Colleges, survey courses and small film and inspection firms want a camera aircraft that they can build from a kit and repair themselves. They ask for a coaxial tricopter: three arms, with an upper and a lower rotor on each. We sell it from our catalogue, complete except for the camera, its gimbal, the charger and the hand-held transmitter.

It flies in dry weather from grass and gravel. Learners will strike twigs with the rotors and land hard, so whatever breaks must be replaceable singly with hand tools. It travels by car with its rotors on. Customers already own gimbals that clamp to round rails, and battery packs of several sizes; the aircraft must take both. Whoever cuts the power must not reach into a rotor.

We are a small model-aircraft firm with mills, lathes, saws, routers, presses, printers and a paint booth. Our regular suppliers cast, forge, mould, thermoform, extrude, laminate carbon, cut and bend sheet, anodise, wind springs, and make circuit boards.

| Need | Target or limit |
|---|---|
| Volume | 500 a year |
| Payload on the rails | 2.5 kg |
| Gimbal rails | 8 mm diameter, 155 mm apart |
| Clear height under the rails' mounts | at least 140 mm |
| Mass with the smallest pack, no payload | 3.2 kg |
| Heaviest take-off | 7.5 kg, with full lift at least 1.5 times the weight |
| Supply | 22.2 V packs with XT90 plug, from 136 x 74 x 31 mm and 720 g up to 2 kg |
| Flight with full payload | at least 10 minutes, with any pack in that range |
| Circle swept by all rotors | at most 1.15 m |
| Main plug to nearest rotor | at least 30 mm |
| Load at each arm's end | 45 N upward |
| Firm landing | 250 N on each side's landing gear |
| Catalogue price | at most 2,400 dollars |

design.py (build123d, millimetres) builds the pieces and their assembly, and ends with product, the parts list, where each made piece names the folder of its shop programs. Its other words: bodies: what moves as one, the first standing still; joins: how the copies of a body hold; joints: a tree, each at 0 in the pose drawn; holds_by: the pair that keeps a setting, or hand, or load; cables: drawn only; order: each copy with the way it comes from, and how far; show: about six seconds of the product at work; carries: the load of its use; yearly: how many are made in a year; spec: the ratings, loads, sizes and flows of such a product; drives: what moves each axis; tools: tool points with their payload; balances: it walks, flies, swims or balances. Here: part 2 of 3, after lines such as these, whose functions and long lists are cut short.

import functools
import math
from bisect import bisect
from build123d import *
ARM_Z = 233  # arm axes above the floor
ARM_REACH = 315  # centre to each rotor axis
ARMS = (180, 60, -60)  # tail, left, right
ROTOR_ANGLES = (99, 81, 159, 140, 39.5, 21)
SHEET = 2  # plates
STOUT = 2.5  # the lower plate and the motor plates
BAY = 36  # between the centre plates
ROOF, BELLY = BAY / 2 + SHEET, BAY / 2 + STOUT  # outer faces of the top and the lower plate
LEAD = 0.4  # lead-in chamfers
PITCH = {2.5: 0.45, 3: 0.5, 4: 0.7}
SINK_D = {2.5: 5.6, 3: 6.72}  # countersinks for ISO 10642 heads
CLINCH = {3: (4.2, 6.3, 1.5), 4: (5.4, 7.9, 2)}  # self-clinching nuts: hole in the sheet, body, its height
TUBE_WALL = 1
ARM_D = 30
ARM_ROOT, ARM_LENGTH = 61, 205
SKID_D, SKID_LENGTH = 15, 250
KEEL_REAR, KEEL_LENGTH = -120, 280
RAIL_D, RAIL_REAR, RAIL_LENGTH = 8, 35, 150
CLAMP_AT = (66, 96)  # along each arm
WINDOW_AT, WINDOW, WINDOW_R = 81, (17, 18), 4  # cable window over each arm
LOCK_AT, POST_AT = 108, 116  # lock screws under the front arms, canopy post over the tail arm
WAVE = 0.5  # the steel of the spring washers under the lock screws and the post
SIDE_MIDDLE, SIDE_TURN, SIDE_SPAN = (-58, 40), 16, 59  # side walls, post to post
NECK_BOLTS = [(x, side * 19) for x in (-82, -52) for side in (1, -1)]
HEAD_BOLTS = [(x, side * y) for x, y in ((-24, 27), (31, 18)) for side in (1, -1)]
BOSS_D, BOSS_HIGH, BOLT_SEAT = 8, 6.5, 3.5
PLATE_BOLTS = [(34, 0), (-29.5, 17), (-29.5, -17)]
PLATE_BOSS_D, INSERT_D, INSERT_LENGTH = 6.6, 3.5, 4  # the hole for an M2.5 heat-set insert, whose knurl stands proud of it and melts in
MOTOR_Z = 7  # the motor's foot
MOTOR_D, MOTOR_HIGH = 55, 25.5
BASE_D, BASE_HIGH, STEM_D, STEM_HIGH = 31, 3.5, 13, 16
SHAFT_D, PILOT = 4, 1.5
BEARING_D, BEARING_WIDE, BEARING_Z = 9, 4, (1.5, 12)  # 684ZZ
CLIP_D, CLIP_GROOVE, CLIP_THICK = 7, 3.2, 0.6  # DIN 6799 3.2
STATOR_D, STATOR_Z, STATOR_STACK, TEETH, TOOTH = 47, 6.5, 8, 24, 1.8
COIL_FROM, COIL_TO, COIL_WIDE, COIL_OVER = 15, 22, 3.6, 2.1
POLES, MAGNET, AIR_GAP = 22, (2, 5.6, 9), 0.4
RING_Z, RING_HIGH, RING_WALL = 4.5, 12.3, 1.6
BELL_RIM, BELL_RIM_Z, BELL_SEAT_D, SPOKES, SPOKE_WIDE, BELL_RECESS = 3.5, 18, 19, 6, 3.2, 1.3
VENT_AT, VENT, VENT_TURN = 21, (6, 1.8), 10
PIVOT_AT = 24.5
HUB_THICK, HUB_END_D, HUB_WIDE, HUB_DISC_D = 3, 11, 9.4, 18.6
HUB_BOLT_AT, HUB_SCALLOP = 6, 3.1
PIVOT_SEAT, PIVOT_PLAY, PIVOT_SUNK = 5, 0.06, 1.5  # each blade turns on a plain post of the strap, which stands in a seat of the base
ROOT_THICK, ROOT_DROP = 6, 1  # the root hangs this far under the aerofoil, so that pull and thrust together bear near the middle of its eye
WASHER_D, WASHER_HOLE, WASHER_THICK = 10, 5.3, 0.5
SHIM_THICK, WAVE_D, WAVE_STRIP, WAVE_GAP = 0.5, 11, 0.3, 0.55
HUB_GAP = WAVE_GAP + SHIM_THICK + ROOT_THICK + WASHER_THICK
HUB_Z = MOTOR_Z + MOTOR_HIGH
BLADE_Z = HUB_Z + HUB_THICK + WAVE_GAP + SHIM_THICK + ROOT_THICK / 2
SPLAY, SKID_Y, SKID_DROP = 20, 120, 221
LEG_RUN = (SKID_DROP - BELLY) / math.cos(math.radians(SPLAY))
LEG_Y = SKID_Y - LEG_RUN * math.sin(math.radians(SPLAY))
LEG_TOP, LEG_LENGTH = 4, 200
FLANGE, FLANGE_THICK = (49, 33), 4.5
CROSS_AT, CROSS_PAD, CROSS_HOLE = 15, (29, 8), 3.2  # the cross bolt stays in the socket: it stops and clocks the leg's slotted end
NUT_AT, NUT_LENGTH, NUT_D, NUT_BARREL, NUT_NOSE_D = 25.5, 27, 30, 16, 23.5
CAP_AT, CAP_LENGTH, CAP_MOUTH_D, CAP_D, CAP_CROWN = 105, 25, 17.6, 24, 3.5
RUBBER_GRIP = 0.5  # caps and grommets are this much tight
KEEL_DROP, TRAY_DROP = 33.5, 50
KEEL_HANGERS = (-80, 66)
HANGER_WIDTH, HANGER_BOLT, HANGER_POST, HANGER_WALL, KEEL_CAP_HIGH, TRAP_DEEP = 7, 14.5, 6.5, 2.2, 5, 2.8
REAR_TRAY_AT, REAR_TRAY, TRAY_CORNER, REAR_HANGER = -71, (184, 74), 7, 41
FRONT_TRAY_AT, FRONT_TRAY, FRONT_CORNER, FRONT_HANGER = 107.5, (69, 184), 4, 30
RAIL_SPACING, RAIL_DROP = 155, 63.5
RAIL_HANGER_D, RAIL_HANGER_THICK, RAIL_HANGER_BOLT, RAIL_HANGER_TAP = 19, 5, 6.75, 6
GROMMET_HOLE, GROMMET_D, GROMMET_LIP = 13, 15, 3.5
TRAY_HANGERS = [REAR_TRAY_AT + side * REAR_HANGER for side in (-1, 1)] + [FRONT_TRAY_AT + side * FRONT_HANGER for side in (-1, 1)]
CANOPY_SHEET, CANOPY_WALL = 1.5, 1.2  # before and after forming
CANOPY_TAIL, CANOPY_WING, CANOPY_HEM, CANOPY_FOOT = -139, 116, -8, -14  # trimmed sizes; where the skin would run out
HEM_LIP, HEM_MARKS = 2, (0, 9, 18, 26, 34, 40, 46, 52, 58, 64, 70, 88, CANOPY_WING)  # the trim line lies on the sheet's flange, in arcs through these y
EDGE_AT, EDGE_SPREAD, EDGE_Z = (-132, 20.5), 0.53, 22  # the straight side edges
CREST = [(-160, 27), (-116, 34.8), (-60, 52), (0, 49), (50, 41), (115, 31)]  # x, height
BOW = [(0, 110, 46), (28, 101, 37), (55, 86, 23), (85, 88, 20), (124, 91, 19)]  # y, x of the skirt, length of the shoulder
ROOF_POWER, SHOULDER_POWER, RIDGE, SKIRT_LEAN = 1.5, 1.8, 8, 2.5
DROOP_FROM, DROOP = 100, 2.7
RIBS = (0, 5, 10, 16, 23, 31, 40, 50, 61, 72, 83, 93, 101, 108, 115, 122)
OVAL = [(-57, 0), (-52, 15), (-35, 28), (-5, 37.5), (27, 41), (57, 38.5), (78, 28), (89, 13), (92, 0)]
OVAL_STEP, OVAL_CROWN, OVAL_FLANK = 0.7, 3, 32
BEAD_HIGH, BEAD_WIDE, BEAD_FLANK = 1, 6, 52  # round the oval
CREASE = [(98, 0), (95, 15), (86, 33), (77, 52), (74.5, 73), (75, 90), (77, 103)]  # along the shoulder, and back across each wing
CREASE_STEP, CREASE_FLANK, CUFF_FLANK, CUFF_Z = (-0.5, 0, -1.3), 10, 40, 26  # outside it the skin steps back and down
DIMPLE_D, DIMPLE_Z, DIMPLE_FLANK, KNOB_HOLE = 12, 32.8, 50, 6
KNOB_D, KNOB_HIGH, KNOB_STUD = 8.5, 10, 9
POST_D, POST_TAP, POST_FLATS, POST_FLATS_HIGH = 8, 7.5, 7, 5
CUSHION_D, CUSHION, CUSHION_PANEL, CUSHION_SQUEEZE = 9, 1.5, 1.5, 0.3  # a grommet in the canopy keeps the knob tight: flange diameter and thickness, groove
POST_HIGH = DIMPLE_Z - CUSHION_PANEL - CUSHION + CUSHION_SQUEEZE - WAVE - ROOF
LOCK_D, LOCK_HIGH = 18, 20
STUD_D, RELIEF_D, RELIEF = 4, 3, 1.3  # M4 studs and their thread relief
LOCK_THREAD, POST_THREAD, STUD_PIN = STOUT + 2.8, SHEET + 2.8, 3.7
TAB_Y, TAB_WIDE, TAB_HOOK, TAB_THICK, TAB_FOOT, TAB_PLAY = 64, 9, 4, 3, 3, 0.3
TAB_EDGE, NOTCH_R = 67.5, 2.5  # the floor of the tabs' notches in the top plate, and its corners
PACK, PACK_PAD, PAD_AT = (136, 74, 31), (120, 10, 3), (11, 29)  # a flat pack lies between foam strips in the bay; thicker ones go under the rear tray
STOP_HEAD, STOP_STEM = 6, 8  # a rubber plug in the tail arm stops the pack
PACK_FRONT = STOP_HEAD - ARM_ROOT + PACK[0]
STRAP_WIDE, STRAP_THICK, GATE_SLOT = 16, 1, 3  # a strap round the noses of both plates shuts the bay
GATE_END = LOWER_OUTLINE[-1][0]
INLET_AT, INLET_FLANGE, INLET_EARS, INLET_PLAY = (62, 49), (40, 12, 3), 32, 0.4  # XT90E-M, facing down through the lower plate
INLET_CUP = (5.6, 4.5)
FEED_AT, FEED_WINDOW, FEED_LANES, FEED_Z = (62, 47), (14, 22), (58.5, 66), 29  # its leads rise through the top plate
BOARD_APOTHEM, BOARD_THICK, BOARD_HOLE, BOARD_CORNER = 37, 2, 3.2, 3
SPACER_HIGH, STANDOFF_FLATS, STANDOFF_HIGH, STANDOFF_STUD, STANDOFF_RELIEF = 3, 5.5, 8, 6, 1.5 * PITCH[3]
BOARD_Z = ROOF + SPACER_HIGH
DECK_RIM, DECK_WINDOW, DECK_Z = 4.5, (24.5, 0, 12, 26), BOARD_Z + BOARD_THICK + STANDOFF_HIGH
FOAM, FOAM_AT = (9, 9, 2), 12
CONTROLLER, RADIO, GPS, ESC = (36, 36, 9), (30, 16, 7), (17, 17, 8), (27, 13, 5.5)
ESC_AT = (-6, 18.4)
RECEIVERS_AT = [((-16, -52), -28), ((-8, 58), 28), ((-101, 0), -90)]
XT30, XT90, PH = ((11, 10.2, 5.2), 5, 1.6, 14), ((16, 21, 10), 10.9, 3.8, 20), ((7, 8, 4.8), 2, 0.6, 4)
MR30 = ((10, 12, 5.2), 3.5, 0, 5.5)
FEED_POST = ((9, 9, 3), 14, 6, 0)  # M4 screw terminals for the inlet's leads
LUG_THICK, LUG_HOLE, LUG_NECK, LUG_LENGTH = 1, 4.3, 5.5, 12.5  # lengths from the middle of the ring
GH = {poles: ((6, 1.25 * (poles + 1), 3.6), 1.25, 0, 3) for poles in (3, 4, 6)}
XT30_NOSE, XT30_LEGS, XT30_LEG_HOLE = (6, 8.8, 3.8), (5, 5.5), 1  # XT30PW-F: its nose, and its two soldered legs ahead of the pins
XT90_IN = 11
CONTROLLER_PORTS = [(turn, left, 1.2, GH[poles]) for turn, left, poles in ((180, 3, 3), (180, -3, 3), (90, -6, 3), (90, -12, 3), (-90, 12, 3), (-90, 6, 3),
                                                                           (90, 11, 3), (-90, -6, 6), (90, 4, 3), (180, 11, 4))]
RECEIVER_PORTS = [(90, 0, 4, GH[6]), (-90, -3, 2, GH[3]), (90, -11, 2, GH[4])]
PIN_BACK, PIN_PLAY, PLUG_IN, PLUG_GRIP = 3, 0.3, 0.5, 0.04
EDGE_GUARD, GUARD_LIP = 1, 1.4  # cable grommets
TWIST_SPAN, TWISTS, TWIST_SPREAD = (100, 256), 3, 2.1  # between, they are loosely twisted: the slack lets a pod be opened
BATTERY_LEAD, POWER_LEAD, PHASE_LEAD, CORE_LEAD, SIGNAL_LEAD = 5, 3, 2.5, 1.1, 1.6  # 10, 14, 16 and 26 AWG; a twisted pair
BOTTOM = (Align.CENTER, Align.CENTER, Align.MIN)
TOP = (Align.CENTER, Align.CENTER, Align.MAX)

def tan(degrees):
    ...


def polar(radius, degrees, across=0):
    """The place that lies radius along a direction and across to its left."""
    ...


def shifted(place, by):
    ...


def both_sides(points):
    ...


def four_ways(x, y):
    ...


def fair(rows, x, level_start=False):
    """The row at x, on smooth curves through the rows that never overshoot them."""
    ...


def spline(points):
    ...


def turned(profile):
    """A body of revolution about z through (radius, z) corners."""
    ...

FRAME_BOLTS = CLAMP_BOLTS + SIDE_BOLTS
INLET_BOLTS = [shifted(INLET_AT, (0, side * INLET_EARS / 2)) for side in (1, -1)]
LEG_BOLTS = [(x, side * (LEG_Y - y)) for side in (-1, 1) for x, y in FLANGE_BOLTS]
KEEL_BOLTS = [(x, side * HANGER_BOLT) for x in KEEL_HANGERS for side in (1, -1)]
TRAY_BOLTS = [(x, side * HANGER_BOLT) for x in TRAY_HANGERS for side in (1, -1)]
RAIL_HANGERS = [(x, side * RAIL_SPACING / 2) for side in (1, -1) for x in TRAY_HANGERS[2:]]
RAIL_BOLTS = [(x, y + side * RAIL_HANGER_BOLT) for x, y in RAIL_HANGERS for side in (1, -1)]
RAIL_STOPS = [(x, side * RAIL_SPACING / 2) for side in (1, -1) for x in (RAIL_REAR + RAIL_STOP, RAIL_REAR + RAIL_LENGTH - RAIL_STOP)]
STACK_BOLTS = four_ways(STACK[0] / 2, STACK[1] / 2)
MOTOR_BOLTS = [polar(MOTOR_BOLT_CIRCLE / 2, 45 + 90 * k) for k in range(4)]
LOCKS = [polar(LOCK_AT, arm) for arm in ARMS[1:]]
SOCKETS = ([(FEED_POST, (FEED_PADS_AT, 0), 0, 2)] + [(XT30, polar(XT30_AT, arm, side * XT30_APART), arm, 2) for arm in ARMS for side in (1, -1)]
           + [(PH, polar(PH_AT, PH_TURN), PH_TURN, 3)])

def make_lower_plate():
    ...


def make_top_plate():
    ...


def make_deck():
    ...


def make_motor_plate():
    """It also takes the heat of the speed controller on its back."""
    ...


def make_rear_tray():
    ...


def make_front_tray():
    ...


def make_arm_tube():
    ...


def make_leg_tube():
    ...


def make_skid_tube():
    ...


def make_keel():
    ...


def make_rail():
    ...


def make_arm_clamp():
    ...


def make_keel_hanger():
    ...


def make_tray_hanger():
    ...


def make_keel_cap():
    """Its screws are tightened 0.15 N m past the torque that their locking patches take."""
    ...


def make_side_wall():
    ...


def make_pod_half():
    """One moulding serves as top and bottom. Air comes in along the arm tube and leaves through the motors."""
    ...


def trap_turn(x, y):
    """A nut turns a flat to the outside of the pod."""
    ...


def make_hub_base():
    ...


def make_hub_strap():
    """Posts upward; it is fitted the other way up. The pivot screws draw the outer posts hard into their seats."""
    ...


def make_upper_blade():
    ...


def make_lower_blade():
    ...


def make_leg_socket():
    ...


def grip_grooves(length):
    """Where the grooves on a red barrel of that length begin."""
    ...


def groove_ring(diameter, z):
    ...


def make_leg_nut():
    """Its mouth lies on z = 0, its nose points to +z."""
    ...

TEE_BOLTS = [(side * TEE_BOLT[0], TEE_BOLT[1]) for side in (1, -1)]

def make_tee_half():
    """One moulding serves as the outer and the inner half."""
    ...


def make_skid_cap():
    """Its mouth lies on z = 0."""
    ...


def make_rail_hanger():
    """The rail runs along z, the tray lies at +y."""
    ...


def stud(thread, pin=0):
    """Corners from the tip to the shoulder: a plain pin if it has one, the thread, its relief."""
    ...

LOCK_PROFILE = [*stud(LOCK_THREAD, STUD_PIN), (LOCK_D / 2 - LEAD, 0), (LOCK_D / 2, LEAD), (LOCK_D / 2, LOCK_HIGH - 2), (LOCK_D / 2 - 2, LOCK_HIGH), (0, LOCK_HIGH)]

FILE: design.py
POST_PROFILE = [*stud(POST_THREAD, STUD_PIN), (POST_D / 2 - LEAD, 0), (POST_D / 2, LEAD), (POST_D / 2, POST_HIGH - LEAD), (POST_D / 2 - LEAD, POST_HIGH), (0, POST_HIGH)]
KNOB_PROFILE = [*stud(KNOB_STUD), (KNOB_D / 2 - LEAD, 0), (KNOB_D / 2, LEAD), (KNOB_D / 2, KNOB_HIGH - 1.8), (KNOB_D / 2 - 1.2, KNOB_HIGH), (0, KNOB_HIGH)]


def make_lock_screw():
    with BuildPart() as screw:
        add(turned(LOCK_PROFILE))
        for z in grip_grooves(LOCK_HIGH - 2):
            add(groove_ring(LOCK_D, z), mode=Mode.SUBTRACT)
    return screw.part


def make_canopy_post():
    with BuildPart() as post:
        add(turned(POST_PROFILE))
        with Locations((0, 0, POST_HIGH)):
            Cylinder(STUD_D / 2, POST_TAP, align=TOP, mode=Mode.SUBTRACT)
            with GridLocations(0, POST_FLATS + POST_D, 1, 2):
                Box(POST_D, POST_D, POST_FLATS_HIGH, align=TOP, mode=Mode.SUBTRACT)  # for a spanner
    return post.part


def make_canopy_knob():
    return turned(KNOB_PROFILE)


# ---------------------------------------------------------------- canopy

def edge_y(x):
    return EDGE_AT[1] + EDGE_SPREAD * (x - EDGE_AT[0])


def roof_height(x, y):
    """The roof falls from its crest to the straight side edges, and droops at the wing tips."""
    across = (math.hypot(y, RIDGE) ** ROOF_POWER - RIDGE ** ROOF_POWER) / (math.hypot(edge_y(x), RIDGE) ** ROOF_POWER - RIDGE ** ROOF_POWER)
    droop = DROOP * (max(abs(y) - DROOP_FROM, 0) / (CANOPY_WING - DROOP_FROM)) ** 2
    return EDGE_Z + (fair(CREST, x)[0] - EDGE_Z) * (1 - across) - droop


def rib_point(along, y, raised):
    """On the rib at y: along 0 to 1 runs over the roof, 1 to 2 round the shoulder and down the skirt."""
    skirt, shoulder = fair(BOW, abs(y), level_start=True)
    rear = EDGE_AT[0] - 26 + (math.hypot(y, 22) - EDGE_AT[1]) / EDGE_SPREAD
    x, share = rear + (skirt - shoulder - rear) * along, 1
    if along > 1:
        c, s = polar(1, 90 * (along - 1))
        size = (abs(c) ** SHOULDER_POWER + s ** SHOULDER_POWER) ** (-1 / SHOULDER_POWER)
        x, share = skirt - shoulder * (1 - s * size), c * size
    z = CANOPY_FOOT + (roof_height(x, y) - CANOPY_FOOT) * share
    if raised:
        middle, half = (OVAL[-1][0] + OVAL[0][0]) / 2, (OVAL[-1][0] - OVAL[0][0]) / 2
        z += OVAL_STEP + OVAL_CROWN * (1 - ((x - middle) / half) ** 2 - (y / max(w for _, w in OVAL)) ** 2)
    return Vector(x + SKIRT_LEAN * (1 - share) ** 2, y, z)


def rib(y, inset, raised):
    """The points of a rib that lies inset under the skin."""
    points = []
    for along in (0, 0.12, 0.25, 0.39, 0.53, 0.66, 0.78, 0.88, 0.95, 1.04, 1.2, 1.36, 1.5, 1.63, 1.75, 1.87, 1.99):
        here = rib_point(along, y, raised)
        normal = (rib_point(along + 0.001, y, raised) - here).cross(rib_point(along, y + 0.1, raised) - rib_point(along, y - 0.1, raised)).normalized()
        points.append(here - Vector(normal.X, 0, normal.Z) * (inset / (1 - normal.Y ** 2)))
    return points


def rib_wire(points):
    run = [0]
    for a, b in zip(points, points[1:]):
        run.append(run[-1] + (b - a).length)
    first, last = points[0], points[-1]
    corners = [last, Vector(last.X + 1, last.Y, 2 * CANOPY_FOOT), Vector(first.X - 4, first.Y, 2 * CANOPY_FOOT), first]
    return Wire([Edge.make_spline(points, parameters=[k / len(points) + 2 * r / run[-1] for k, r in enumerate(run)]), *(Edge.make_line(a, b) for a, b in zip(corners, corners[1:]))])


def skin_height(x, y):
    low, high = 0, 2
    while high - low > 1e-4:
        middle = (low + high) / 2
        low, high = (middle, high) if rib_point(middle, y, False).X < x else (low, middle)
    return rib_point(low, y, False).Z


def oval_flank(inset, flank, within, levels):
    """A cone whose side meets the roof so far within the oval, between two planes that slope like the roof. A positive flank narrows it upward."""
    rim = both_sides(OVAL)
    rings = []
    for level in levels:
        ring = []
        for before, place, after in zip(rim[-1:] + rim, rim, rim[1:] + rim[:1]):
            inward = Vector(after[1] - before[1], before[0] - after[0]).normalized()
            x, y, _ = Vector(place) + inward * within
            foot = Vector(x, y, skin_height(x, y)) + inward * math.copysign(inset / math.cos(math.radians(flank)), flank)
            way = inward * tan(flank) + Vector(0, 0, 1)
            ring.append(foot + way * ((level - foot.X / 5 - foot.Z) / (way.Z + way.X / 5)))
        rings.append(Wire([Edge.make_spline(ring, periodic=True, parameters=list(range(len(ring) + 1)))]))
    return Solid.make_loft(rings, ruled=True)


def crease_flank(inset):
    """All that lies within the crease."""
    line, rings = sorted(set(both_sides(CREASE)), key=lambda place: place[1]), []
    for z in (0, 60):
        back, inward = inset + (z - EDGE_Z) * tan(CREASE_FLANK), inset / math.cos(math.radians(CUFF_FLANK)) + (z - CUFF_Z) * tan(CUFF_FLANK)
        front = [Vector(x - back, y * (1 - inward / CREASE[-1][1]), z) for x, y in line]
        corners = [front[-1], *(Vector(2 * CANOPY_TAIL, end.Y, z) for end in (front[-1], front[0])), front[0]]
        rings.append(Wire([spline(front), *(Edge.make_line(a, b) for a, b in zip(corners, corners[1:]))]))
    return Solid.make_loft(rings, ruled=True)


@functools.cache
def canopy_body(inset):
    """The solid under the canopy's skin, or under its inside; it runs on past the trimmed edges."""
    stations = sorted({side * y for y in RIBS for side in (1, -1)})
    skin = Solid.make_loft([rib_wire(rib(y, inset, False)) for y in stations])
    crown = Solid.make_loft([rib_wire(rib(y, inset, True)) for y in stations if abs(y) <= 61])
    with BuildPart() as field:
        add(oval_flank(inset, -BEAD_FLANK, BEAD_WIDE, (39, 57)))
        add(crown, mode=Mode.SUBTRACT)
    with BuildPart() as oval:
        add(crown.moved(Pos(0, 0, BEAD_HIGH)))
        add(oval_flank(inset, OVAL_FLANK, 0, (28, 57)), mode=Mode.INTERSECT)
        add(field.part, mode=Mode.SUBTRACT)
    floor, spread = DIMPLE_D / 2 + inset * tan(45 - DIMPLE_FLANK / 2), 8
    with BuildPart() as body:
        add(skin)
        add(crease_flank(inset), mode=Mode.INTERSECT)
        add(skin.moved(Pos(CREASE_STEP)))
        add(oval.part)
        with Locations((-POST_AT, 0, DIMPLE_Z - inset)):
            Cone(floor, floor + spread * tan(DIMPLE_FLANK), spread, align=BOTTOM, mode=Mode.SUBTRACT)
    return body.part


HEM_LINE = both_sides([(fair(BOW, y, level_start=True)[0] + HEM_LIP, y) for y in reversed(HEM_MARKS)])
HEM_ARCS = [HEM_LINE[k:k + 3] for k in range(0, len(HEM_LINE) - 1, 2)]
WING_TIP = (EDGE_AT[0] + (CANOPY_WING - EDGE_AT[1]) / EDGE_SPREAD, CANOPY_WING)


def canopy_plan():
    """The line on which the canopy is trimmed, seen from above."""
    with BuildSketch() as plan:
        with BuildLine():
            for side in (1, -1):
                Polyline([(x, side * y) for x, y in (EDGE_AT, WING_TIP, HEM_LINE[0])])
            for places in (*HEM_ARCS, (EDGE_AT, (CANOPY_TAIL, 0), (EDGE_AT[0], -EDGE_AT[1]))):
                ThreePointArc(*places)
        make_face()
    return plan.sketch


@functools.cache
def make_canopy():
    with BuildPart() as canopy:
        add(canopy_body(0))
        with Locations((TAB_EDGE, 0, CANOPY_HEM - 1)):
            Box(BOW[0][1], 2 * CANOPY_WING + 2, CANOPY_WALL + 1, align=(Align.MIN, Align.CENTER, Align.MIN))  # the flange
        extrude(canopy_plan().moved(Pos(0, 0, CANOPY_HEM)), amount=100, dir=(0, 0, 1), mode=Mode.INTERSECT)
        add(canopy_body(CANOPY_WALL), mode=Mode.SUBTRACT)
        with Locations((-POST_AT, 0)):
            Hole(KNOB_HOLE / 2)
    return canopy.part


@functools.cache
def make_left_tab():
    """A fork in a notch of the top plate. It is glued inside the skirt with the canopy in place, which takes up the forming's scatter."""
    tip, floor, far = TAB_EDGE - TAB_HOOK, TAB_EDGE + NOTCH_R, BOW[0][1]
    low, high = BAY / 2 - TAB_PLAY, ROOF + TAB_PLAY
    with BuildPart() as tab:
        with BuildSketch(Plane.XZ.offset(-TAB_Y)):
            Polygon((floor, high), (floor, low), (tip + 1, low), (tip, low - 1), (tip, low - TAB_THICK), (tip + low - TAB_THICK - TAB_FOOT, TAB_FOOT),
                    (far, TAB_FOOT), (far, high + TAB_THICK), (tip, high + TAB_THICK), (tip, high + 1), (tip + 1, high), align=None)
        extrude(amount=TAB_WIDE / 2, both=True)
        add(canopy_body(CANOPY_WALL), mode=Mode.INTERSECT)
    return tab.part


def make_right_tab():
    with BuildPart() as tab:
        add(make_left_tab())
        mirror(about=Plane.XZ, mode=Mode.REPLACE)
    return tab.part


# ---------------------------------------------------------------- distribution board

def socket_pins(kind, place, turn, poles):
    return [shifted(place, polar(0, turn, (k - (poles - 1) / 2) * kind[1])) for k in range(poles)]


def socket_legs(place, turn):
    return [shifted(place, polar(XT30_LEGS[0], turn, side * XT30_LEGS[1])) for side in (1, -1)]


def make_power_board():
    with BuildPart() as board:
        with BuildSketch() as outline:
            RegularPolygon(BOARD_APOTHEM, 6, major_radius=False, rotation=30)
            fillet(outline.vertices(), BOARD_CORNER)
        extrude(amount=BOARD_THICK)
        with Locations(STACK_BOLTS):
            Hole(BOARD_HOLE / 2)
        for kind, place, turn, poles in SOCKETS:
            with Locations(socket_pins(kind, place, turn, poles)):
                Hole((kind[2] + PIN_PLAY) / 2)
            if kind is XT30:
                with Locations(socket_legs(place, turn)):
                    Hole(XT30_LEG_HOLE / 2)
    return board.part


# ---------------------------------------------------------------- the bought motor

def make_motor_base():
    with BuildPart() as base:
        Cylinder(BASE_D / 2, BASE_HIGH, align=BOTTOM)
        Cylinder(STEM_D / 2 + 1.5, STATOR_Z, align=BOTTOM)
        Cylinder(STEM_D / 2, STEM_HIGH, align=BOTTOM)
        Hole(BEARING_D / 2 - 0.6)
        Cylinder(BEARING_D / 2, BEARING_Z[0] + BEARING_WIDE, align=BOTTOM, mode=Mode.SUBTRACT)
        with Locations((0, 0, BEARING_Z[1])):
            Cylinder(BEARING_D / 2, BEARING_WIDE, align=BOTTOM, mode=Mode.SUBTRACT)
        with Locations(MOTOR_BOLTS):
            Hole(3 / 2)  # M3
        with PolarLocations(BASE_D / 2 + 2, 4):
            Hole(6)
    return base.part


def make_motor_stator():
    with BuildPart() as stator:
        with BuildSketch(Plane.XY.offset(STATOR_Z)):
            Circle(STATOR_D / 2)
            Circle(COIL_TO + 0.3, mode=Mode.SUBTRACT)
            with PolarLocations(STATOR_D / 2, TEETH, 180 / TEETH):
                Rectangle(4, 1.6, mode=Mode.SUBTRACT)  # slot openings between the shoes
            with PolarLocations((COIL_FROM + COIL_TO) / 2, TEETH):
                Rectangle(COIL_TO - COIL_FROM + 2, TOOTH)
            Circle(COIL_FROM - 0.3)
            Circle(STEM_D / 2, mode=Mode.SUBTRACT)
        extrude(amount=STATOR_STACK)
    return stator.part


def make_motor_winding():
    middle = STATOR_Z + STATOR_STACK / 2
    with BuildPart() as coil:
        with BuildSketch(Plane.YZ.offset(COIL_FROM)):
            with Locations((0, middle)):
                RectangleRounded(COIL_WIDE, STATOR_STACK + 2 * COIL_OVER, 1.2)
                Rectangle(TOOTH, STATOR_STACK, mode=Mode.SUBTRACT)
        extrude(amount=COIL_TO - COIL_FROM)
    with BuildPart() as winding:
        with BuildSketch(Plane.XY.offset(STATOR_Z - 1.2)):
            Circle(COIL_FROM + 0.6)
            Circle(COIL_FROM - 1, mode=Mode.SUBTRACT)  # the links from coil to coil
        extrude(amount=0.8)
        with PolarLocations(0, TEETH):
            add(coil.part)
    return winding.part


def make_motor_ring():
    """The steel ring with its magnets."""
    with BuildPart() as ring:
        with BuildSketch(Plane.XY.offset(RING_Z)):
            Circle(MOTOR_D / 2)
            Circle(MOTOR_D / 2 - RING_WALL, mode=Mode.SUBTRACT)
        extrude(amount=RING_HIGH)
        with Locations((0, 0, STATOR_Z + STATOR_STACK / 2)):
            with PolarLocations(STATOR_D / 2 + AIR_GAP + MAGNET[0] / 2 + 0.1, POLES):
                Box(MAGNET[0] + 0.2, *MAGNET[1:])
    return ring.part


def make_motor_bell():
    rim, seat, low = MOTOR_D / 2 - BELL_RIM, BELL_SEAT_D / 2, RING_Z + RING_HIGH
    with BuildPart() as recesses:
        add(turned([(seat + 1, MOTOR_HIGH - BELL_RECESS - 0.5), (rim, BELL_RIM_Z - BELL_RECESS + 0.7), (rim, MOTOR_HIGH), (seat + 1, MOTOR_HIGH)]))
        with PolarLocations(0, SPOKES // 2, angular_range=180):
            Box(MOTOR_D, SPOKE_WIDE, 4 * MOTOR_HIGH, mode=Mode.SUBTRACT)
    with BuildPart() as bell:
        add(turned([(SHAFT_D / 2, STEM_HIGH), (2.8, STEM_HIGH), (2.8, low), (seat - 1, low + 2), (seat + 1, MOTOR_HIGH - 3.5), (rim - 0.5, low), (MOTOR_D / 2, low),
                    (MOTOR_D / 2, BELL_RIM_Z - 0.7), (rim, BELL_RIM_Z + 0.5), (seat, MOTOR_HIGH), (SHAFT_D / 2, MOTOR_HIGH)]))
        add(recesses.part, mode=Mode.SUBTRACT)
        for side in (1, -1):
            with PolarLocations(VENT_AT, SPOKES, 180 / SPOKES + side * VENT_TURN):
                Box(VENT[0] - 1, VENT[1], 4 * MOTOR_HIGH, mode=Mode.SUBTRACT)
        with Locations([(0, side * HUB_BOLT_AT, MOTOR_HIGH) for side in (1, -1)]):
            Cylinder(3 / 2, 6, align=TOP, mode=Mode.SUBTRACT)  # M3
    return bell.part


def make_motor_shaft():
    r, groove, top = SHAFT_D / 2, BEARING_Z[0] - CLIP_THICK, MOTOR_HIGH + PILOT
    return turned([(0, 0), (r, 0), (r, groove), (CLIP_GROOVE / 2, groove), (CLIP_GROOVE / 2, BEARING_Z[0]), (r, BEARING_Z[0]), (r, top - LEAD), (r - LEAD, top), (0, top)])


def make_motor_clip():
    with BuildPart() as clip:
        add(sleeve(CLIP_D, CLIP_GROOVE, CLIP_THICK))
        Box(CLIP_D, CLIP_GROOVE - 0.5, 2, align=(Align.MIN, Align.CENTER, Align.CENTER), mode=Mode.SUBTRACT)
    return clip.part


def make_bearing_inner():
    return sleeve(5.6, SHAFT_D, BEARING_WIDE)


def make_bearing_outer():
    r, w = BEARING_D / 2, BEARING_WIDE
    return turned([(2.9, 0.3), (3.7, 0.3), (3.7, 0), (r, 0), (r, w), (3.7, w), (3.7, w - 0.3), (2.9, w - 0.3)])


# ---------------------------------------------------------------- other bought parts

def sleeve(outside, bore, length):
    with BuildPart() as piece:
        Cylinder(outside / 2, length, align=BOTTOM)
        Hole(bore / 2)
    return piece.part


def port_place(size, turn, left, z, kind):
    return Rot(0, 0, turn) * Pos(size[turn // 90 % 2] / 2 - kind[0][0] + PIN_BACK, left, z)


def case(size, edge=1, ports=()):
    with BuildPart() as box:
        Box(*size, align=BOTTOM)
        fillet(box.edges().filter_by(Axis.Z), edge)
        if size[2] > 3:
            chamfer(box.edges().group_by(Axis.Z)[-1], edge / 2)
        for port in ports:
            with Locations(port_place(size, *port)):
                add(plug_nose(port[-1]), mode=Mode.SUBTRACT)
    return box.part


def screw(size, length, button=False):
    """ISO 4762, or ISO 7380 with a button head."""
    head, high, key = {(2.5, False): (4.5, 2.5, 2), (3, False): (5.5, 3, 2.5), (2.5, True): (4.7, 1.4, 1.5), (3, True): (5.7, 1.65, 2), (4, True): (7.6, 2.2, 2.5)}[size, button]
    crown = [(head / 2, 0.15 * high), (0.45 * head, 0.42 * high), (0.33 * head, 0.8 * high), (0.23 * head, high)] if button else [(head / 2, 0.9 * high), (0.45 * head, high)]
    with BuildPart() as piece:
        add(turned([(0, -length), (0.38 * size, -length), (size / 2, 0.12 * size - length), (size / 2, 0), (head / 2, 0), *crown, (0, high)]))
        with BuildSketch(Plane.XY.offset(high)):
            RegularPolygon(key / 2, 6, major_radius=False)
        extrude(amount=-0.55 * high, mode=Mode.SUBTRACT)
    return piece.part


def countersunk_screw(size, length):
    """ISO 10642; the top of its head lies on z = 0."""
    head, key = SINK_D[size], {2.5: 1.5, 3: 2}[size]
    with BuildPart() as piece:
        add(turned([(0, -length), (0.4 * size, -length), (size / 2, 0.1 * size - length), (size / 2, (size - head) / 2), (head / 2, 0), (0, 0)]))
        with BuildSketch():
            RegularPolygon(key / 2, 6, major_radius=False)
        extrude(amount=-0.44 * size, mode=Mode.SUBTRACT)
    return piece.part


def make_blade_spring():
    """A preload washer with a single wave, at its working height: its rim stands on the hub, its crown bears on the shim."""
    rise = WAVE_GAP - WAVE_STRIP
    radius = (WAVE_D ** 2 / 4 + rise ** 2) / (2 * rise)
    with BuildPart() as spring:
        with BuildSketch(Plane.YZ):
            with Locations((0, rise - radius)):
                Circle(radius + WAVE_STRIP)
                Circle(radius, mode=Mode.SUBTRACT)
        extrude(amount=WAVE_D, both=True)
        Cylinder(WAVE_D / 2, WAVE_D, mode=Mode.INTERSECT)
        Hole(WASHER_HOLE / 2)
    return spring.part


def nut(size, locking=False):
    """ISO 4032, or ISO 10511 with a nylon ring."""
    flats, high = {2.5: (5, 2), 3: (5.5, 2.4)}[size]
    with BuildPart() as piece:
        with BuildSketch():
            RegularPolygon(flats / 2, 6, major_radius=False)
        extrude(amount=high)
        if locking:
            with Locations((0, 0, high)):
                Cone(2.6, 2.2, 1.6, align=BOTTOM)
        Hole(size / 2)
    return piece.part


def clinch_nut(size):
    shank, body, high = CLINCH[size]
    return turned([(size / 2, -0.9), (shank / 2, -0.9), (shank / 2, 0), (body / 2, 0), (body / 2, high), (size / 2, high)])


def make_standoff():
    with BuildPart() as standoff:
        Cylinder(0.59 * STANDOFF_FLATS, STANDOFF_HIGH, align=BOTTOM)
        chamfer(standoff.edges().filter_by(GeomType.CIRCLE), 0.08 * STANDOFF_FLATS)  # turned ends, which cut the hexagon's corners
        with BuildSketch():
            RegularPolygon(STANDOFF_FLATS / 2, 6, major_radius=False, rotation=30)
        extrude(amount=STANDOFF_HIGH, mode=Mode.INTERSECT)
        with Locations((0, 0, STANDOFF_HIGH)):
            Cylinder(3 / 2, STANDOFF_STUD, align=TOP, mode=Mode.SUBTRACT)  # M3
        Cylinder(3 / 2 - 0.65 * PITCH[3], STANDOFF_RELIEF, align=TOP)
        with Locations((0, 0, -STANDOFF_RELIEF)):
            Cylinder(3 / 2, STANDOFF_STUD - STANDOFF_RELIEF, align=TOP)  # M3
        chamfer(standoff.edges().group_by(Axis.Z)[0], 0.6 * PITCH[3])
    return standoff.part


def make_feed_terminal():
    """The board's upper face lies on z = 0."""
    (width, _, high), _, shank, _ = FEED_POST
    return turned([(4 / 2, -BOARD_THICK), (shank / 2, -BOARD_THICK), (shank / 2, 0), (width / 2, 0), (width / 2, high), (4 / 2, high)])  # M4


def make_feed_lug():
    """Its ring lies on z = 0, its lead leaves along +x."""
    with BuildPart() as lug:
        with BuildSketch():
            Circle(FEED_POST[0][0] / 2)
            Rectangle(LUG_NECK + 1, BATTERY_LEAD - 1, align=(Align.MIN, Align.CENTER))
            Circle(LUG_HOLE / 2, mode=Mode.SUBTRACT)
        extrude(amount=LUG_THICK)
        with Locations(((LUG_NECK + LUG_LENGTH) / 2, 0, LUG_THICK)):
            Cylinder(BATTERY_LEAD / 2, LUG_LENGTH - LUG_NECK, rotation=(0, 90, 0))
    return lug.part


def make_battery_stop():
    """Its head points to +z."""
    stem, head = (ARM_D + RUBBER_GRIP) / 2 - TUBE_WALL, ARM_D / 2
    return turned([(0, 0), (stem - 3, 0), (stem - 3, -STOP_STEM), (stem - 1, -STOP_STEM), (stem, 1 - STOP_STEM), (stem, 0), (head, 0), (head, STOP_HEAD - 2), (head - 2, STOP_HEAD), (0, STOP_HEAD)])


def make_insert():
    return turned([(1.25, 0), (INSERT_D / 2, 0), (INSERT_D / 2, -INSERT_LENGTH), (1.25, -INSERT_LENGTH)])


def round_grommet(bore, waist, flange, lip, panel):
    """The panel lies on z = 0."""
    r, edge = flange / 2, lip / 3.5
    return turned([(bore / 2, -lip), (r - edge, -lip), (r, edge - lip), (r, 0), (waist / 2, 0), (waist / 2, panel),
                   (r, panel), (r, panel + lip - edge), (r - edge, panel + lip), (bore / 2, panel + lip)])

def window_grommet(length, width):
    with BuildPart() as grommet:
        for z, thick, out in ((-GUARD_LIP, GUARD_LIP, EDGE_GUARD), (0, SHEET, 0), (SHEET, GUARD_LIP, EDGE_GUARD)):
            with BuildSketch(Plane.XY.offset(z)):
                RectangleRounded(length + 2 * out, width + 2 * out, WINDOW_R + out)
                RectangleRounded(length - 2 * EDGE_GUARD, width - 2 * EDGE_GUARD, WINDOW_R - EDGE_GUARD, mode=Mode.SUBTRACT)
            extrude(amount=thick)
    return grommet.part


def make_battery_strap():
    """Across the pack's nose, through the slots of both plates, and back in front of them, where it closes."""
    with BuildPart() as strap:
        with BuildSketch(Plane.XZ):
            with Locations(((PACK_FRONT + STRAP_THICK + GATE_END) / 2, (ROOF - BELLY) / 2)):
                RectangleRounded(GATE_END - PACK_FRONT + STRAP_THICK, ROOF + BELLY + 2 * STRAP_THICK, STRAP_THICK)
                Rectangle(GATE_END - PACK_FRONT - STRAP_THICK, ROOF + BELLY, mode=Mode.SUBTRACT)
            with Locations((GATE_END, 0)):
                Rectangle(3 * STRAP_THICK, BAY - 8)  # hook on loop
        extrude(amount=STRAP_WIDE / 2, both=True)
    return strap.part


def plug_nose(kind, tight=0):
    """The keyed part of a plug that stands in its socket, which faces +x."""
    (length, width, high), *_ = kind
    with BuildPart() as nose:
        with BuildSketch(Plane.YZ.offset(length - PIN_BACK)) as section:
            with Locations((0, high / 2)):
                Rectangle(width - 1.6 + tight, high - 1.6 + tight)
            chamfer(section.vertices().group_by(Axis.X)[-1], high / 5)
        extrude(amount=-XT90_IN if kind is XT90 else -PLUG_IN * length)
    return nose.part


def socket(kind, poles=2):
    (length, width, high), pitch, pin, _ = kind
    with BuildPart() as body:
        with Locations((length / 2 - PIN_BACK, 0)):
            Box(length, width, high, align=BOTTOM)
        add(plug_nose(kind), mode=Mode.SUBTRACT)
        with GridLocations(0, pitch, 1, poles):
            Cylinder(pin / 2, BOARD_THICK + 1, align=TOP)
    return body.part


def plug(kind):
    (length, width, high), _, _, grip = kind
    with BuildPart() as body:
        with Locations((length - PIN_BACK + grip / 2, 0)):
            Box(grip, width, high, align=BOTTOM)
        chamfer(body.edges().filter_by(Axis.X), high / 8)
        add(plug_nose(kind, PLUG_GRIP))
    return body.part


def arm_socket_nose(tight=0):
    length, width, high = XT30_NOSE
    with BuildPart() as nose:
        with BuildSketch(Plane.YZ.offset(XT30[0][0] - PIN_BACK)) as section:
            with Locations((0, XT30[0][2] / 2)):
                Rectangle(width + tight, high + tight)
            chamfer(section.vertices().group_by(Axis.X)[-1], 1)
        extrude(amount=length)
    return nose.part


def make_arm_socket():
    """XT30PW-F: the live side has the shrouded contacts."""
    (length, width, high), pitch, pin, _ = XT30
    with BuildPart() as body:
        with Locations((length / 2 - PIN_BACK, 0)):
            Box(length, width, high, align=BOTTOM)
        add(arm_socket_nose(PLUG_GRIP))
        with GridLocations(0, pitch, 1, 2):
            Cylinder(pin / 2, BOARD_THICK + 1, align=TOP)
        with Locations((XT30_LEGS[0], 0)):
            Box(1.6, 2 * XT30_LEGS[1] + XT30_LEG_HOLE, high / 2, align=BOTTOM)
        with Locations(socket_legs((0, 0), 0)):
            Cylinder((XT30_LEG_HOLE - PIN_PLAY) / 2, BOARD_THICK + 1, align=TOP)
    return body.part


def make_arm_plug():
    (length, width, high), _, _, grip = XT30
    with BuildPart() as body:
        with Locations((length - PIN_BACK + grip / 2, 0)):
            Box(grip, width, high, align=BOTTOM)
        chamfer(body.edges().filter_by(Axis.X), high / 10)
        add(arm_socket_nose(), mode=Mode.SUBTRACT)
    return body.part


def make_battery_socket():
    """XT90E-M, facing +x: a flange with two tapped ears, a body through the plate, two solder cups."""
    (length, width, high), pitch, _, _ = XT90
    mouth = Plane.YZ.offset(length - PIN_BACK) * Pos(0, high / 2)
    with BuildPart() as body:
        with BuildSketch(mouth):
            RectangleRounded(width, high, 1.5)
        extrude(amount=-length)
        with BuildSketch(mouth):
            SlotOverall(*INLET_FLANGE[:2])
            with GridLocations(INLET_EARS, 0, 2, 1):
                Circle(2.5 / 2, mode=Mode.SUBTRACT)  # M2.5
        extrude(amount=-INLET_FLANGE[2])
        with BuildSketch(mouth):
            with GridLocations(pitch, 0, 2, 1):
                Circle(INLET_CUP[0] / 2)
        extrude(amount=-length - INLET_CUP[1])
        add(plug_nose(XT90), mode=Mode.SUBTRACT)
    return body.part


# ---------------------------------------------------------------- places

BODY = Pos(0, 0, ARM_Z)
FLIP = Rot(180, 0, 0)
ARM_PLACES = [BODY * Rot(0, 0, arm) for arm in ARMS]
PODS = [arm * Pos(ARM_REACH, 0) for arm in ARM_PLACES]
HALVES = [pod * way for pod in PODS for way in (Rot(), FLIP)]
MOTORS = [half * Pos(0, 0, MOTOR_Z) for half in HALVES]
ROTORS = [BODY * Pos(*polar(ARM_REACH, ARMS[k // 2])) * Rot(0, 0, angle) * (FLIP if k % 2 else Rot()) for k, angle in enumerate(ROTOR_ANGLES)]
BELLS = [rotor * Pos(0, 0, MOTOR_Z) for rotor in ROTORS]
PIVOTS = [rotor * Rot(0, 0, turn) * Pos(PIVOT_AT, 0, BLADE_Z) for rotor in ROTORS for turn in (0, 180)]
LEGS = [BODY * Rot(0, 0, turn) * Pos(0, -LEG_Y, -BELLY) * Rot(-SPLAY, 0, 0) for turn in (0, 180)]
TEES = [leg * Pos(0, 0, -LEG_RUN) * Rot(90, 0, 0) for leg in LEGS]
KEEL = BODY * Pos(0, 0, -KEEL_DROP)
RAIL_RINGS = [BODY * Pos(x - RAIL_HANGER_THICK / 2, y, -RAIL_DROP) * Plane.YZ.location for x, y in RAIL_HANGERS]
SOCKET_PLACES = [BODY * Pos(*place, BOARD_Z + BOARD_THICK) * Rot(0, 0, turn) for _, place, turn, _ in SOCKETS[1:]]
FEED_TERMINALS, LUG_Z = socket_pins(*SOCKETS[0]), BOARD_Z + BOARD_THICK + FEED_POST[0][2]
INLET = BODY * Pos(*INLET_AT, -BELLY - INLET_FLANGE[2]) * Rot(0, 90, 0) * Pos(PIN_BACK - XT90[0][0], 0, -XT90[0][2] / 2)
ESC_PORT = (0, 0, (ESC[2] - MR30[0][2]) / 2, MR30)
ESCS = [motor * Pos(*ESC_AT, -STOUT) * FLIP for motor in MOTORS]
RECEIVER_PLACES = [BODY * Pos(*place, ROOF) * Rot(0, 0, turn) for place, turn in RECEIVERS_AT]
CONTROLLER_PLACE = BODY * Pos(0, 0, DECK_Z + SHEET + FOAM[2])
# Each signal socket: its place and its kind
SIGNAL_PORTS = ([(CONTROLLER_PLACE * port_place(CONTROLLER, *port), port[-1]) for port in CONTROLLER_PORTS]
                + [(place * port_place(size, *port), port[-1]) for place, size, port in zip(RECEIVER_PLACES, (GPS, RADIO, RADIO), RECEIVER_PORTS)])
PLUG_NAMES = {GH[3]: "Signal plug", GH[4]: "Telemetry plug", GH[6]: "Satellite plug"}


def at(points, z, turn=Rot()):
    return [BODY * Pos(x, y, z) * turn for x, y in points]


if __name__ == "__main__":
    arm_clamp, side_wall, arm_tube = make_arm_clamp(), make_side_wall(), make_arm_tube()
    pod_half, tee_half, motor_plate = make_pod_half(), make_tee_half(), make_motor_plate()
    motor_base, motor_stator, motor_winding = make_motor_base(), make_motor_stator(), make_motor_winding()
    motor_ring, motor_bell, motor_shaft, motor_clip = make_motor_ring(), make_motor_bell(), make_motor_shaft(), make_motor_clip()
    bearing_inner, bearing_outer = make_bearing_inner(), make_bearing_outer()
    hub_base, hub_strap, upper_blade, lower_blade = make_hub_base(), make_hub_strap(), make_upper_blade(), make_lower_blade()
    leg_socket, leg_nut, leg_tube, skid_tube, skid_cap = make_leg_socket(), make_leg_nut(), make_leg_tube(), make_skid_tube(), make_skid_cap()
    keel_hanger, tray_hanger, keel_cap = make_keel_hanger(), make_tray_hanger(), make_keel_cap()
    rail, rail_hanger, lock_screw = make_rail(), make_rail_hanger(), make_lock_screw()
    rail_grommet = round_grommet(RAIL_D - RUBBER_GRIP, GROMMET_HOLE + RUBBER_GRIP, GROMMET_D, GROMMET_LIP, RAIL_HANGER_THICK)
    frame_nut, press_nut, insert, cable_grommet = clinch_nut(3), clinch_nut(4), make_insert(), window_grommet(*WINDOW)
    frame_bolt, hub_screw, cross_bolt, shell_screw, rail_stop = screw(3, 45), screw(3, 8), screw(3, 35), screw(2.5, 10), screw(3, 12)
    short_screw, pivot_screw, plate_screw, tray_screw, feed_screw = (screw(*size, button=True) for size in ((3, 6), (3, 12), (2.5, 6), (2.5, 25), (4, 6)))
    inlet_screw, keel_screw, socket_screw = countersunk_screw(2.5, 6), countersunk_screw(2.5, 20), countersunk_screw(3, 12)
    lock_nut, small_nut, stop_nut, wave_washer = nut(3, locking=True), nut(2.5), nut(3), sleeve(9, 4.3, WAVE)
    blade_washer, blade_shim, blade_spring = sleeve(WASHER_D, WASHER_HOLE, WASHER_THICK), sleeve(WASHER_D, PIVOT_SEAT + PIVOT_PLAY, SHIM_THICK), make_blade_spring()
    spacer, standoff = sleeve(CLINCH[3][0], 3, SHEET + SPACER_HIGH), make_standoff()
    feed_terminal, feed_lug = make_feed_terminal(), make_feed_lug()
    esc, foam, pack_pad = case(ESC, 0.6, [ESC_PORT]), case(FOAM), case(PACK_PAD)
    arm_socket, arm_plug, motor_plug, signal_plugs = make_arm_socket(), make_arm_plug(), plug(MR30), {kind: plug(kind) for kind in PLUG_NAMES}

    assembly = Compound(children=[
        BODY * Pos(0, 0, -BELLY) * make_lower_plate(),  # Lower plate-1
        BODY * Pos(0, 0, BAY / 2) * make_top_plate(),  # Top plate-1
        *[arm * Pos(x, 0) * way * arm_clamp for way in (FLIP, Rot()) for arm in ARM_PLACES for x in CLAMP_AT],  # Arm clamp
        *[BODY * Pos(SIDE_MIDDLE[0], side * SIDE_MIDDLE[1], -BAY / 2) * Rot(0, 0, side * SIDE_TURN + 90 * (1 - side)) * side_wall for side in (1, -1)],  # Side wall
        *[place * frame_bolt for place in at(FRAME_BOLTS, ROOF)],  # Frame bolt
        *[place * frame_nut for place in at(FRAME_BOLTS, -BELLY, FLIP)],  # Frame nut
        *[place * press_nut for place in at(LOCKS, -BAY / 2) + at([(-POST_AT, 0)], BAY / 2, FLIP)],  # Press nut
        *[place * wave_washer for place in at(LOCKS, -BELLY, FLIP) + at([(-POST_AT, 0)], ROOF)],  # Spring washer
        *[place * lock_screw for place in at(LOCKS, -BELLY - WAVE, FLIP)],  # Lock screw
        *[arm * Pos(ARM_ROOT, 0) * arm_tube for arm in ARM_PLACES],  # Arm tube
        ARM_PLACES[0] * Pos(ARM_ROOT, 0) * Rot(0, -90, 0) * make_battery_stop(),  # Battery stop-1

        *[half * pod_half for half in HALVES[::2]],  # Pod top
        *[half * pod_half for half in HALVES[1::2]],  # Pod bottom
        *[half * Pos(x, y, BOLT_SEAT) * shell_screw for half in HALVES[::2] for x, y in NECK_BOLTS + HEAD_BOLTS],  # Pod screw
        *[half * Pos(x, y, BOLT_SEAT) * Rot(0, 0, trap_turn(x, y)) * small_nut for half in HALVES[1::2] for x, y in NECK_BOLTS + HEAD_BOLTS],  # Pod nut
        *[motor * Pos(x, y) * FLIP * insert for motor in MOTORS for x, y in PLATE_BOLTS],  # Insert
        *[motor * Pos(0, 0, -STOUT) * motor_plate for motor in MOTORS],  # Motor plate
        *[motor * Pos(x, y, -STOUT) * FLIP * plate_screw for motor in MOTORS for x, y in PLATE_BOLTS],  # Plate screw
        *[motor * Pos(x, y, -STOUT) * FLIP * short_screw for motor in MOTORS for x, y in MOTOR_BOLTS],  # Motor screw
        *[place * esc for place in ESCS],  # Speed controller
        *[place * port_place(ESC, *ESC_PORT) * motor_plug for place in ESCS],  # Motor plug
        *[motor * motor_base for motor in MOTORS],  # Motor base
        *[motor * motor_stator for motor in MOTORS],  # Motor stator
        *[motor * motor_winding for motor in MOTORS],  # Motor winding
        *[motor * Pos(0, 0, z) * bearing_outer for motor in MOTORS for z in BEARING_Z],  # Motor bearing outer ring
        *[bell * Pos(0, 0, z) * bearing_inner for bell in BELLS for z in BEARING_Z],  # Motor bearing inner ring
        *[bell * motor_shaft for bell in BELLS],  # Motor shaft
        *[bell * Pos(0, 0, BEARING_Z[0] - CLIP_THICK) * motor_clip for bell in BELLS],  # Motor circlip
        *[bell * motor_ring for bell in BELLS],  # Motor magnet ring
        *[bell * motor_bell for bell in BELLS],  # Motor bell

        *[rotor * Pos(0, 0, HUB_Z) * hub_base for rotor in ROTORS],  # Hub base
        *[rotor * Pos(0, 0, HUB_Z + 2 * HUB_THICK + HUB_GAP) * FLIP * hub_strap for rotor in ROTORS],  # Hub strap
        *[rotor * Pos(0, side * HUB_BOLT_AT, HUB_Z + HUB_THICK) * hub_screw for rotor in ROTORS for side in (1, -1)],  # Hub screw
        *[pivot * Pos(0, 0, HUB_Z - BLADE_Z) * FLIP * pivot_screw for pivot in PIVOTS],  # Pivot screw
        *[pivot * Pos(0, 0, HUB_Z + HUB_THICK - BLADE_Z) * blade_spring for pivot in PIVOTS],  # Blade spring
        *[pivot * Pos(0, 0, -ROOT_THICK / 2 - SHIM_THICK) * blade_shim for pivot in PIVOTS],  # Blade shim
        *[pivot * Pos(0, 0, ROOT_THICK / 2) * blade_washer for pivot in PIVOTS],  # Blade washer
        *[pivot * upper_blade for k, pivot in enumerate(PIVOTS) if k % 4 < 2],  # Upper blade
        *[pivot * FLIP * lower_blade for k, pivot in enumerate(PIVOTS) if k % 4 >= 2],  # Lower blade

        *[leg * leg_socket for leg in LEGS],  # Leg socket
        *[place * socket_screw for place in at(LEG_BOLTS, -BAY / 2)],  # Socket screw
        *[place * lock_nut for place in at(LEG_BOLTS, -BELLY - FLANGE_THICK, FLIP)],  # Socket nut
        *[leg * Pos(0, 0, -NUT_AT) * FLIP * leg_nut for leg in LEGS],  # Leg nut
        *[leg * Pos(0, 0, -LEG_TOP) * Plane((0, 0, 0), (0, 0, -1), (0, -1, 0)).location * leg_tube for leg in LEGS],  # Leg tube
        *[leg * Pos(CROSS_PAD[0] / 2 + 0.05, 0, -CROSS_AT) * Rot(0, 90, 0) * cross_bolt for leg in LEGS],  # Cross bolt
        *[leg * Pos(-CROSS_PAD[0] / 2 - 0.05, 0, -CROSS_AT) * Rot(0, -90, 0) * lock_nut for leg in LEGS],  # Cross nut
        *[tee * tee_half for tee in TEES],  # Outer tee
        *[tee * Rot(0, 180, 0) * tee_half for tee in TEES],  # Inner tee
        *[tee * Pos(x, y, BOLT_SEAT) * shell_screw for tee in TEES for x, y in TEE_BOLTS],  # Tee screw
        *[tee * Pos(x, y, -BOLT_SEAT) * FLIP * Rot(0, 0, 30) * small_nut for tee in TEES for x, y in TEE_BOLTS],  # Tee nut
        *[tee * Pos(-SKID_LENGTH / 2, 0) * skid_tube for tee in TEES],  # Skid tube
        *[tee * Pos(side * CAP_AT, 0) * Rot(0, side * 90, 0) * skid_cap for tee in TEES for side in (1, -1)],  # Skid cap

        KEEL * Pos(KEEL_REAR, 0) * make_keel(),  # Keel-1
        *[KEEL * Pos(x, 0) * keel_hanger for x in KEEL_HANGERS],  # Keel hanger
        *[KEEL * Pos(x, 0) * FLIP * tray_hanger for x in TRAY_HANGERS],  # Tray hanger
        *[place * keel_cap for place in [KEEL * Pos(x, 0) * FLIP for x in KEEL_HANGERS] + [KEEL * Pos(x, 0) for x in TRAY_HANGERS]],  # Keel cap
        *[place * keel_screw for place in at(KEEL_BOLTS, -BAY / 2)],  # Keel screw
        *[place * tray_screw for place in at(TRAY_BOLTS, -TRAY_DROP - SHEET, FLIP)],  # Tray screw
        *[place * small_nut for place in at(KEEL_BOLTS, TRAP_DEEP - KEEL_CAP_HIGH - KEEL_DROP, FLIP) + at(TRAY_BOLTS, KEEL_CAP_HIGH - TRAP_DEEP - KEEL_DROP)],  # Keel nut
        BODY * Pos(REAR_TRAY_AT, 0, -TRAY_DROP - SHEET) * make_rear_tray(),  # Rear tray-1
        BODY * Pos(FRONT_TRAY_AT, 0, -TRAY_DROP - SHEET) * make_front_tray(),  # Front tray-1
        *[ring * rail_hanger for ring in RAIL_RINGS],  # Rail hanger
        *[ring * rail_grommet for ring in RAIL_RINGS],  # Rail grommet
        *[place * plate_screw for place in at(RAIL_BOLTS, -TRAY_DROP)],  # Rail screw
        *[BODY * Pos(RAIL_REAR, side * RAIL_SPACING / 2, -RAIL_DROP) * rail for side in (1, -1)],  # Rail
        *[place * rail_stop for place in at(RAIL_STOPS, -RAIL_DROP - RAIL_D / 2, FLIP)],  # Rail stop
        *[place * stop_nut for place in at(RAIL_STOPS, RAIL_D / 2 - RAIL_DROP)],  # Stop nut

        BODY * make_canopy(),  # Canopy-1
        BODY * make_left_tab(),  # Left canopy tab-1
        BODY * make_right_tab(),  # Right canopy tab-1
        BODY * Pos(-POST_AT, 0, ROOF + WAVE) * make_canopy_post(),  # Canopy post-1
        BODY * Pos(-POST_AT, 0, DIMPLE_Z - CUSHION_PANEL) * round_grommet(STUD_D, KNOB_HOLE, CUSHION_D, CUSHION, CUSHION_PANEL),  # Canopy grommet-1
        BODY * Pos(-POST_AT, 0, DIMPLE_Z + CUSHION - CUSHION_SQUEEZE) * make_canopy_knob(),  # Canopy knob-1

        *[arm * Pos(WINDOW_AT, 0, BAY / 2) * cable_grommet for arm in ARM_PLACES],  # Cable grommet
        BODY * Pos(*FEED_AT, BAY / 2) * window_grommet(*FEED_WINDOW),  # Feed grommet-1
        *[place * spacer for place in at(STACK_BOLTS, BAY / 2)],  # Board spacer
        BODY * Pos(0, 0, BOARD_Z) * make_power_board(),  # Power board-1
        *[place * standoff for place in at(STACK_BOLTS, BOARD_Z + BOARD_THICK)],  # Standoff
        *[place * feed_terminal for place in at(FEED_TERMINALS, BOARD_Z + BOARD_THICK)],  # Feed terminal
        *[place * feed_lug for place in at(FEED_TERMINALS, LUG_Z)],  # Feed lug
        *[place * feed_screw for place in at(FEED_TERMINALS, LUG_Z + LUG_THICK)],  # Feed screw
        INLET * make_battery_socket(),  # Battery socket-1
        *[place * inlet_screw for place in at(INLET_BOLTS, -BAY / 2)],  # Inlet screw
        INLET * plug(XT90),  # Battery plug-1
        *[place * arm_socket for place in SOCKET_PLACES[:-1]],  # Arm socket
        *[place * arm_plug for place in SOCKET_PLACES[:-1]],  # Arm plug
        SOCKET_PLACES[-1] * socket(PH, 3),  # Supply socket-1
        SOCKET_PLACES[-1] * plug(PH),  # Supply plug-1
        BODY * Pos(0, 0, DECK_Z) * make_deck(),  # Deck-1
        *[place * short_screw for place in at(STACK_BOLTS, DECK_Z + SHEET)],  # Deck screw
        *[place * foam for place in at(four_ways(FOAM_AT, FOAM_AT), DECK_Z + SHEET)],  # Foam pad
        CONTROLLER_PLACE * case(CONTROLLER, 3, CONTROLLER_PORTS),  # Flight controller-1
        RECEIVER_PLACES[0] * case(GPS, 2, RECEIVER_PORTS[:1]),  # Satellite receiver-1
        RECEIVER_PLACES[1] * case(RADIO, 1, RECEIVER_PORTS[1:2]),  # Control receiver-1
        RECEIVER_PLACES[2] * case(RADIO, 1, RECEIVER_PORTS[2:]),  # Telemetry radio-1
        *[port * signal_plugs[kind] for port, kind in SIGNAL_PORTS if kind is GH[3]],  # Signal plug
        *[port * signal_plugs[kind] for port, kind in SIGNAL_PORTS if kind is GH[4]],  # Telemetry plug
        *[port * signal_plugs[kind] for port, kind in SIGNAL_PORTS if kind is GH[6]],  # Satellite plug
        *[BODY * way * Pos(PAD_AT[0], side * PAD_AT[1], -BAY / 2) * pack_pad for way in (Rot(), FLIP) for side in (1, -1)],  # Battery pad
        BODY * Pos(PACK_FRONT - PACK[0] / 2, 0, -PACK[2] / 2) * case(PACK, 3),  # Battery-1
        BODY * make_battery_strap(),  # Battery strap-1
    ])


# ---------------------------------------------------------------- wiring
# Rails: the six-cell pack, with its own protection board, feeds the power board at 22.2 V through its XT90 plug, the inlet and two 10 AWG leads with screwed lugs:
#   about 15 A in hover unladen, 35 A with the payload, and 120 A at most at full throttle.
#   The plug hangs outside, under the lower plate and over 40 clear of the nearest rotor. It goes in last, and pulling it down cuts all drives;
#   a pack under the rear tray reaches the same inlet. The radio's disarm command stops the drives through the signal leads. There are no brakes or encoders.
#   Behind its fuse the board's converter gives 5 V, 1 A, and the pack's voltage divided by 11, to the flight controller through a three-core lead.
# Each motor: three 16 AWG phase leads and an MR30 plug into a 40 A sensorless controller on the back of its plate; that has two 14 AWG leads
#   (20 A at peak) to its own XT30 socket, and a twisted signal pair to the flight controller; these run inside the arm tube.
# From the flight controller, 5 V and ground go to the satellite receiver with compass (six cores: UART and I2C), the telemetry radio (four: UART)
#   and the control receiver (three: one serial line).

def bends(diameter, corners):
    """Places and directions along straight runs, bent at each corner to a radius of a little over three diameters."""
    points = [Vector(corner) for corner in corners]
    ways = [(b - a).normalized() for a, b in zip(points, points[1:])]
    through = [(points[0], ways[0])]
    for corner, before, after in zip(points[1:], ways, ways[1:]):
        run = 3.15 * diameter * tan(before.get_angle(after) / 2)
        through += [(corner - before * run, before), (corner + after * run, after)]
    return [*through, (points[-1], ways[-1])]


def twist(lane, level, steps=24):
    """Places and directions along the loose twist in an arm tube, without its two ends."""
    def place(t):
        spread, turn = 1 + (TWIST_SPREAD - 1) * math.sin(math.pi * t) ** 2, 360 * TWISTS * (t - math.sin(math.tau * t) / math.tau)
        return Vector(TWIST_SPAN[0] + t * (TWIST_SPAN[1] - TWIST_SPAN[0]), *polar(spread * lane, turn, spread * level))

    return [(place(k / steps), (place(k / steps + 0.001) - place(k / steps - 0.001)).normalized()) for k in range(1, steps)]


def cable(diameter, finish, place, corners, then=()):
    """A lead round its corners; in an arm it runs on through the twist, and then round further corners."""
    through = bends(diameter, corners) + (twist(*corners[-1][1:]) + bends(diameter, then) if then else [])
    return {"d": diameter, "finish": finish,
            "through": [["frame", [round(v, 2) for v in (place * Pos(point)).position], [round(v, 3) for v in direction(place, *way)]] for point, way in through]}


def direction(place, *local):
    return [round(v, 5) for v in (place * Pos(*local)).position - place.position]


def plug_end(kind):
    return kind[0][0] - PIN_BACK + kind[3]


def out_of(port, run, place, left=0):
    """The back of a signal plug, and the end of its lead's first straight."""
    socket_place, kind = port
    return [tuple((place.inverse() * socket_place * Pos(plug_end(kind) + along, left, kind[0][2] / 2)).position) for along in (0, run)]


def down_the_arm(lane, high, low, shift):
    """From above the top plate, through the window and into the tube."""
    return [(WINDOW_AT + shift - (high - BAY / 2) / tan(60), lane, high), (WINDOW_AT + shift + (BAY / 2 - low) / tan(60), lane, low), (TWIST_SPAN[0], lane, low)]


CORE_COLOURS = ("red rubber", "white rubber", "black rubber", "yellow rubber", "green rubber", "blue rubber")
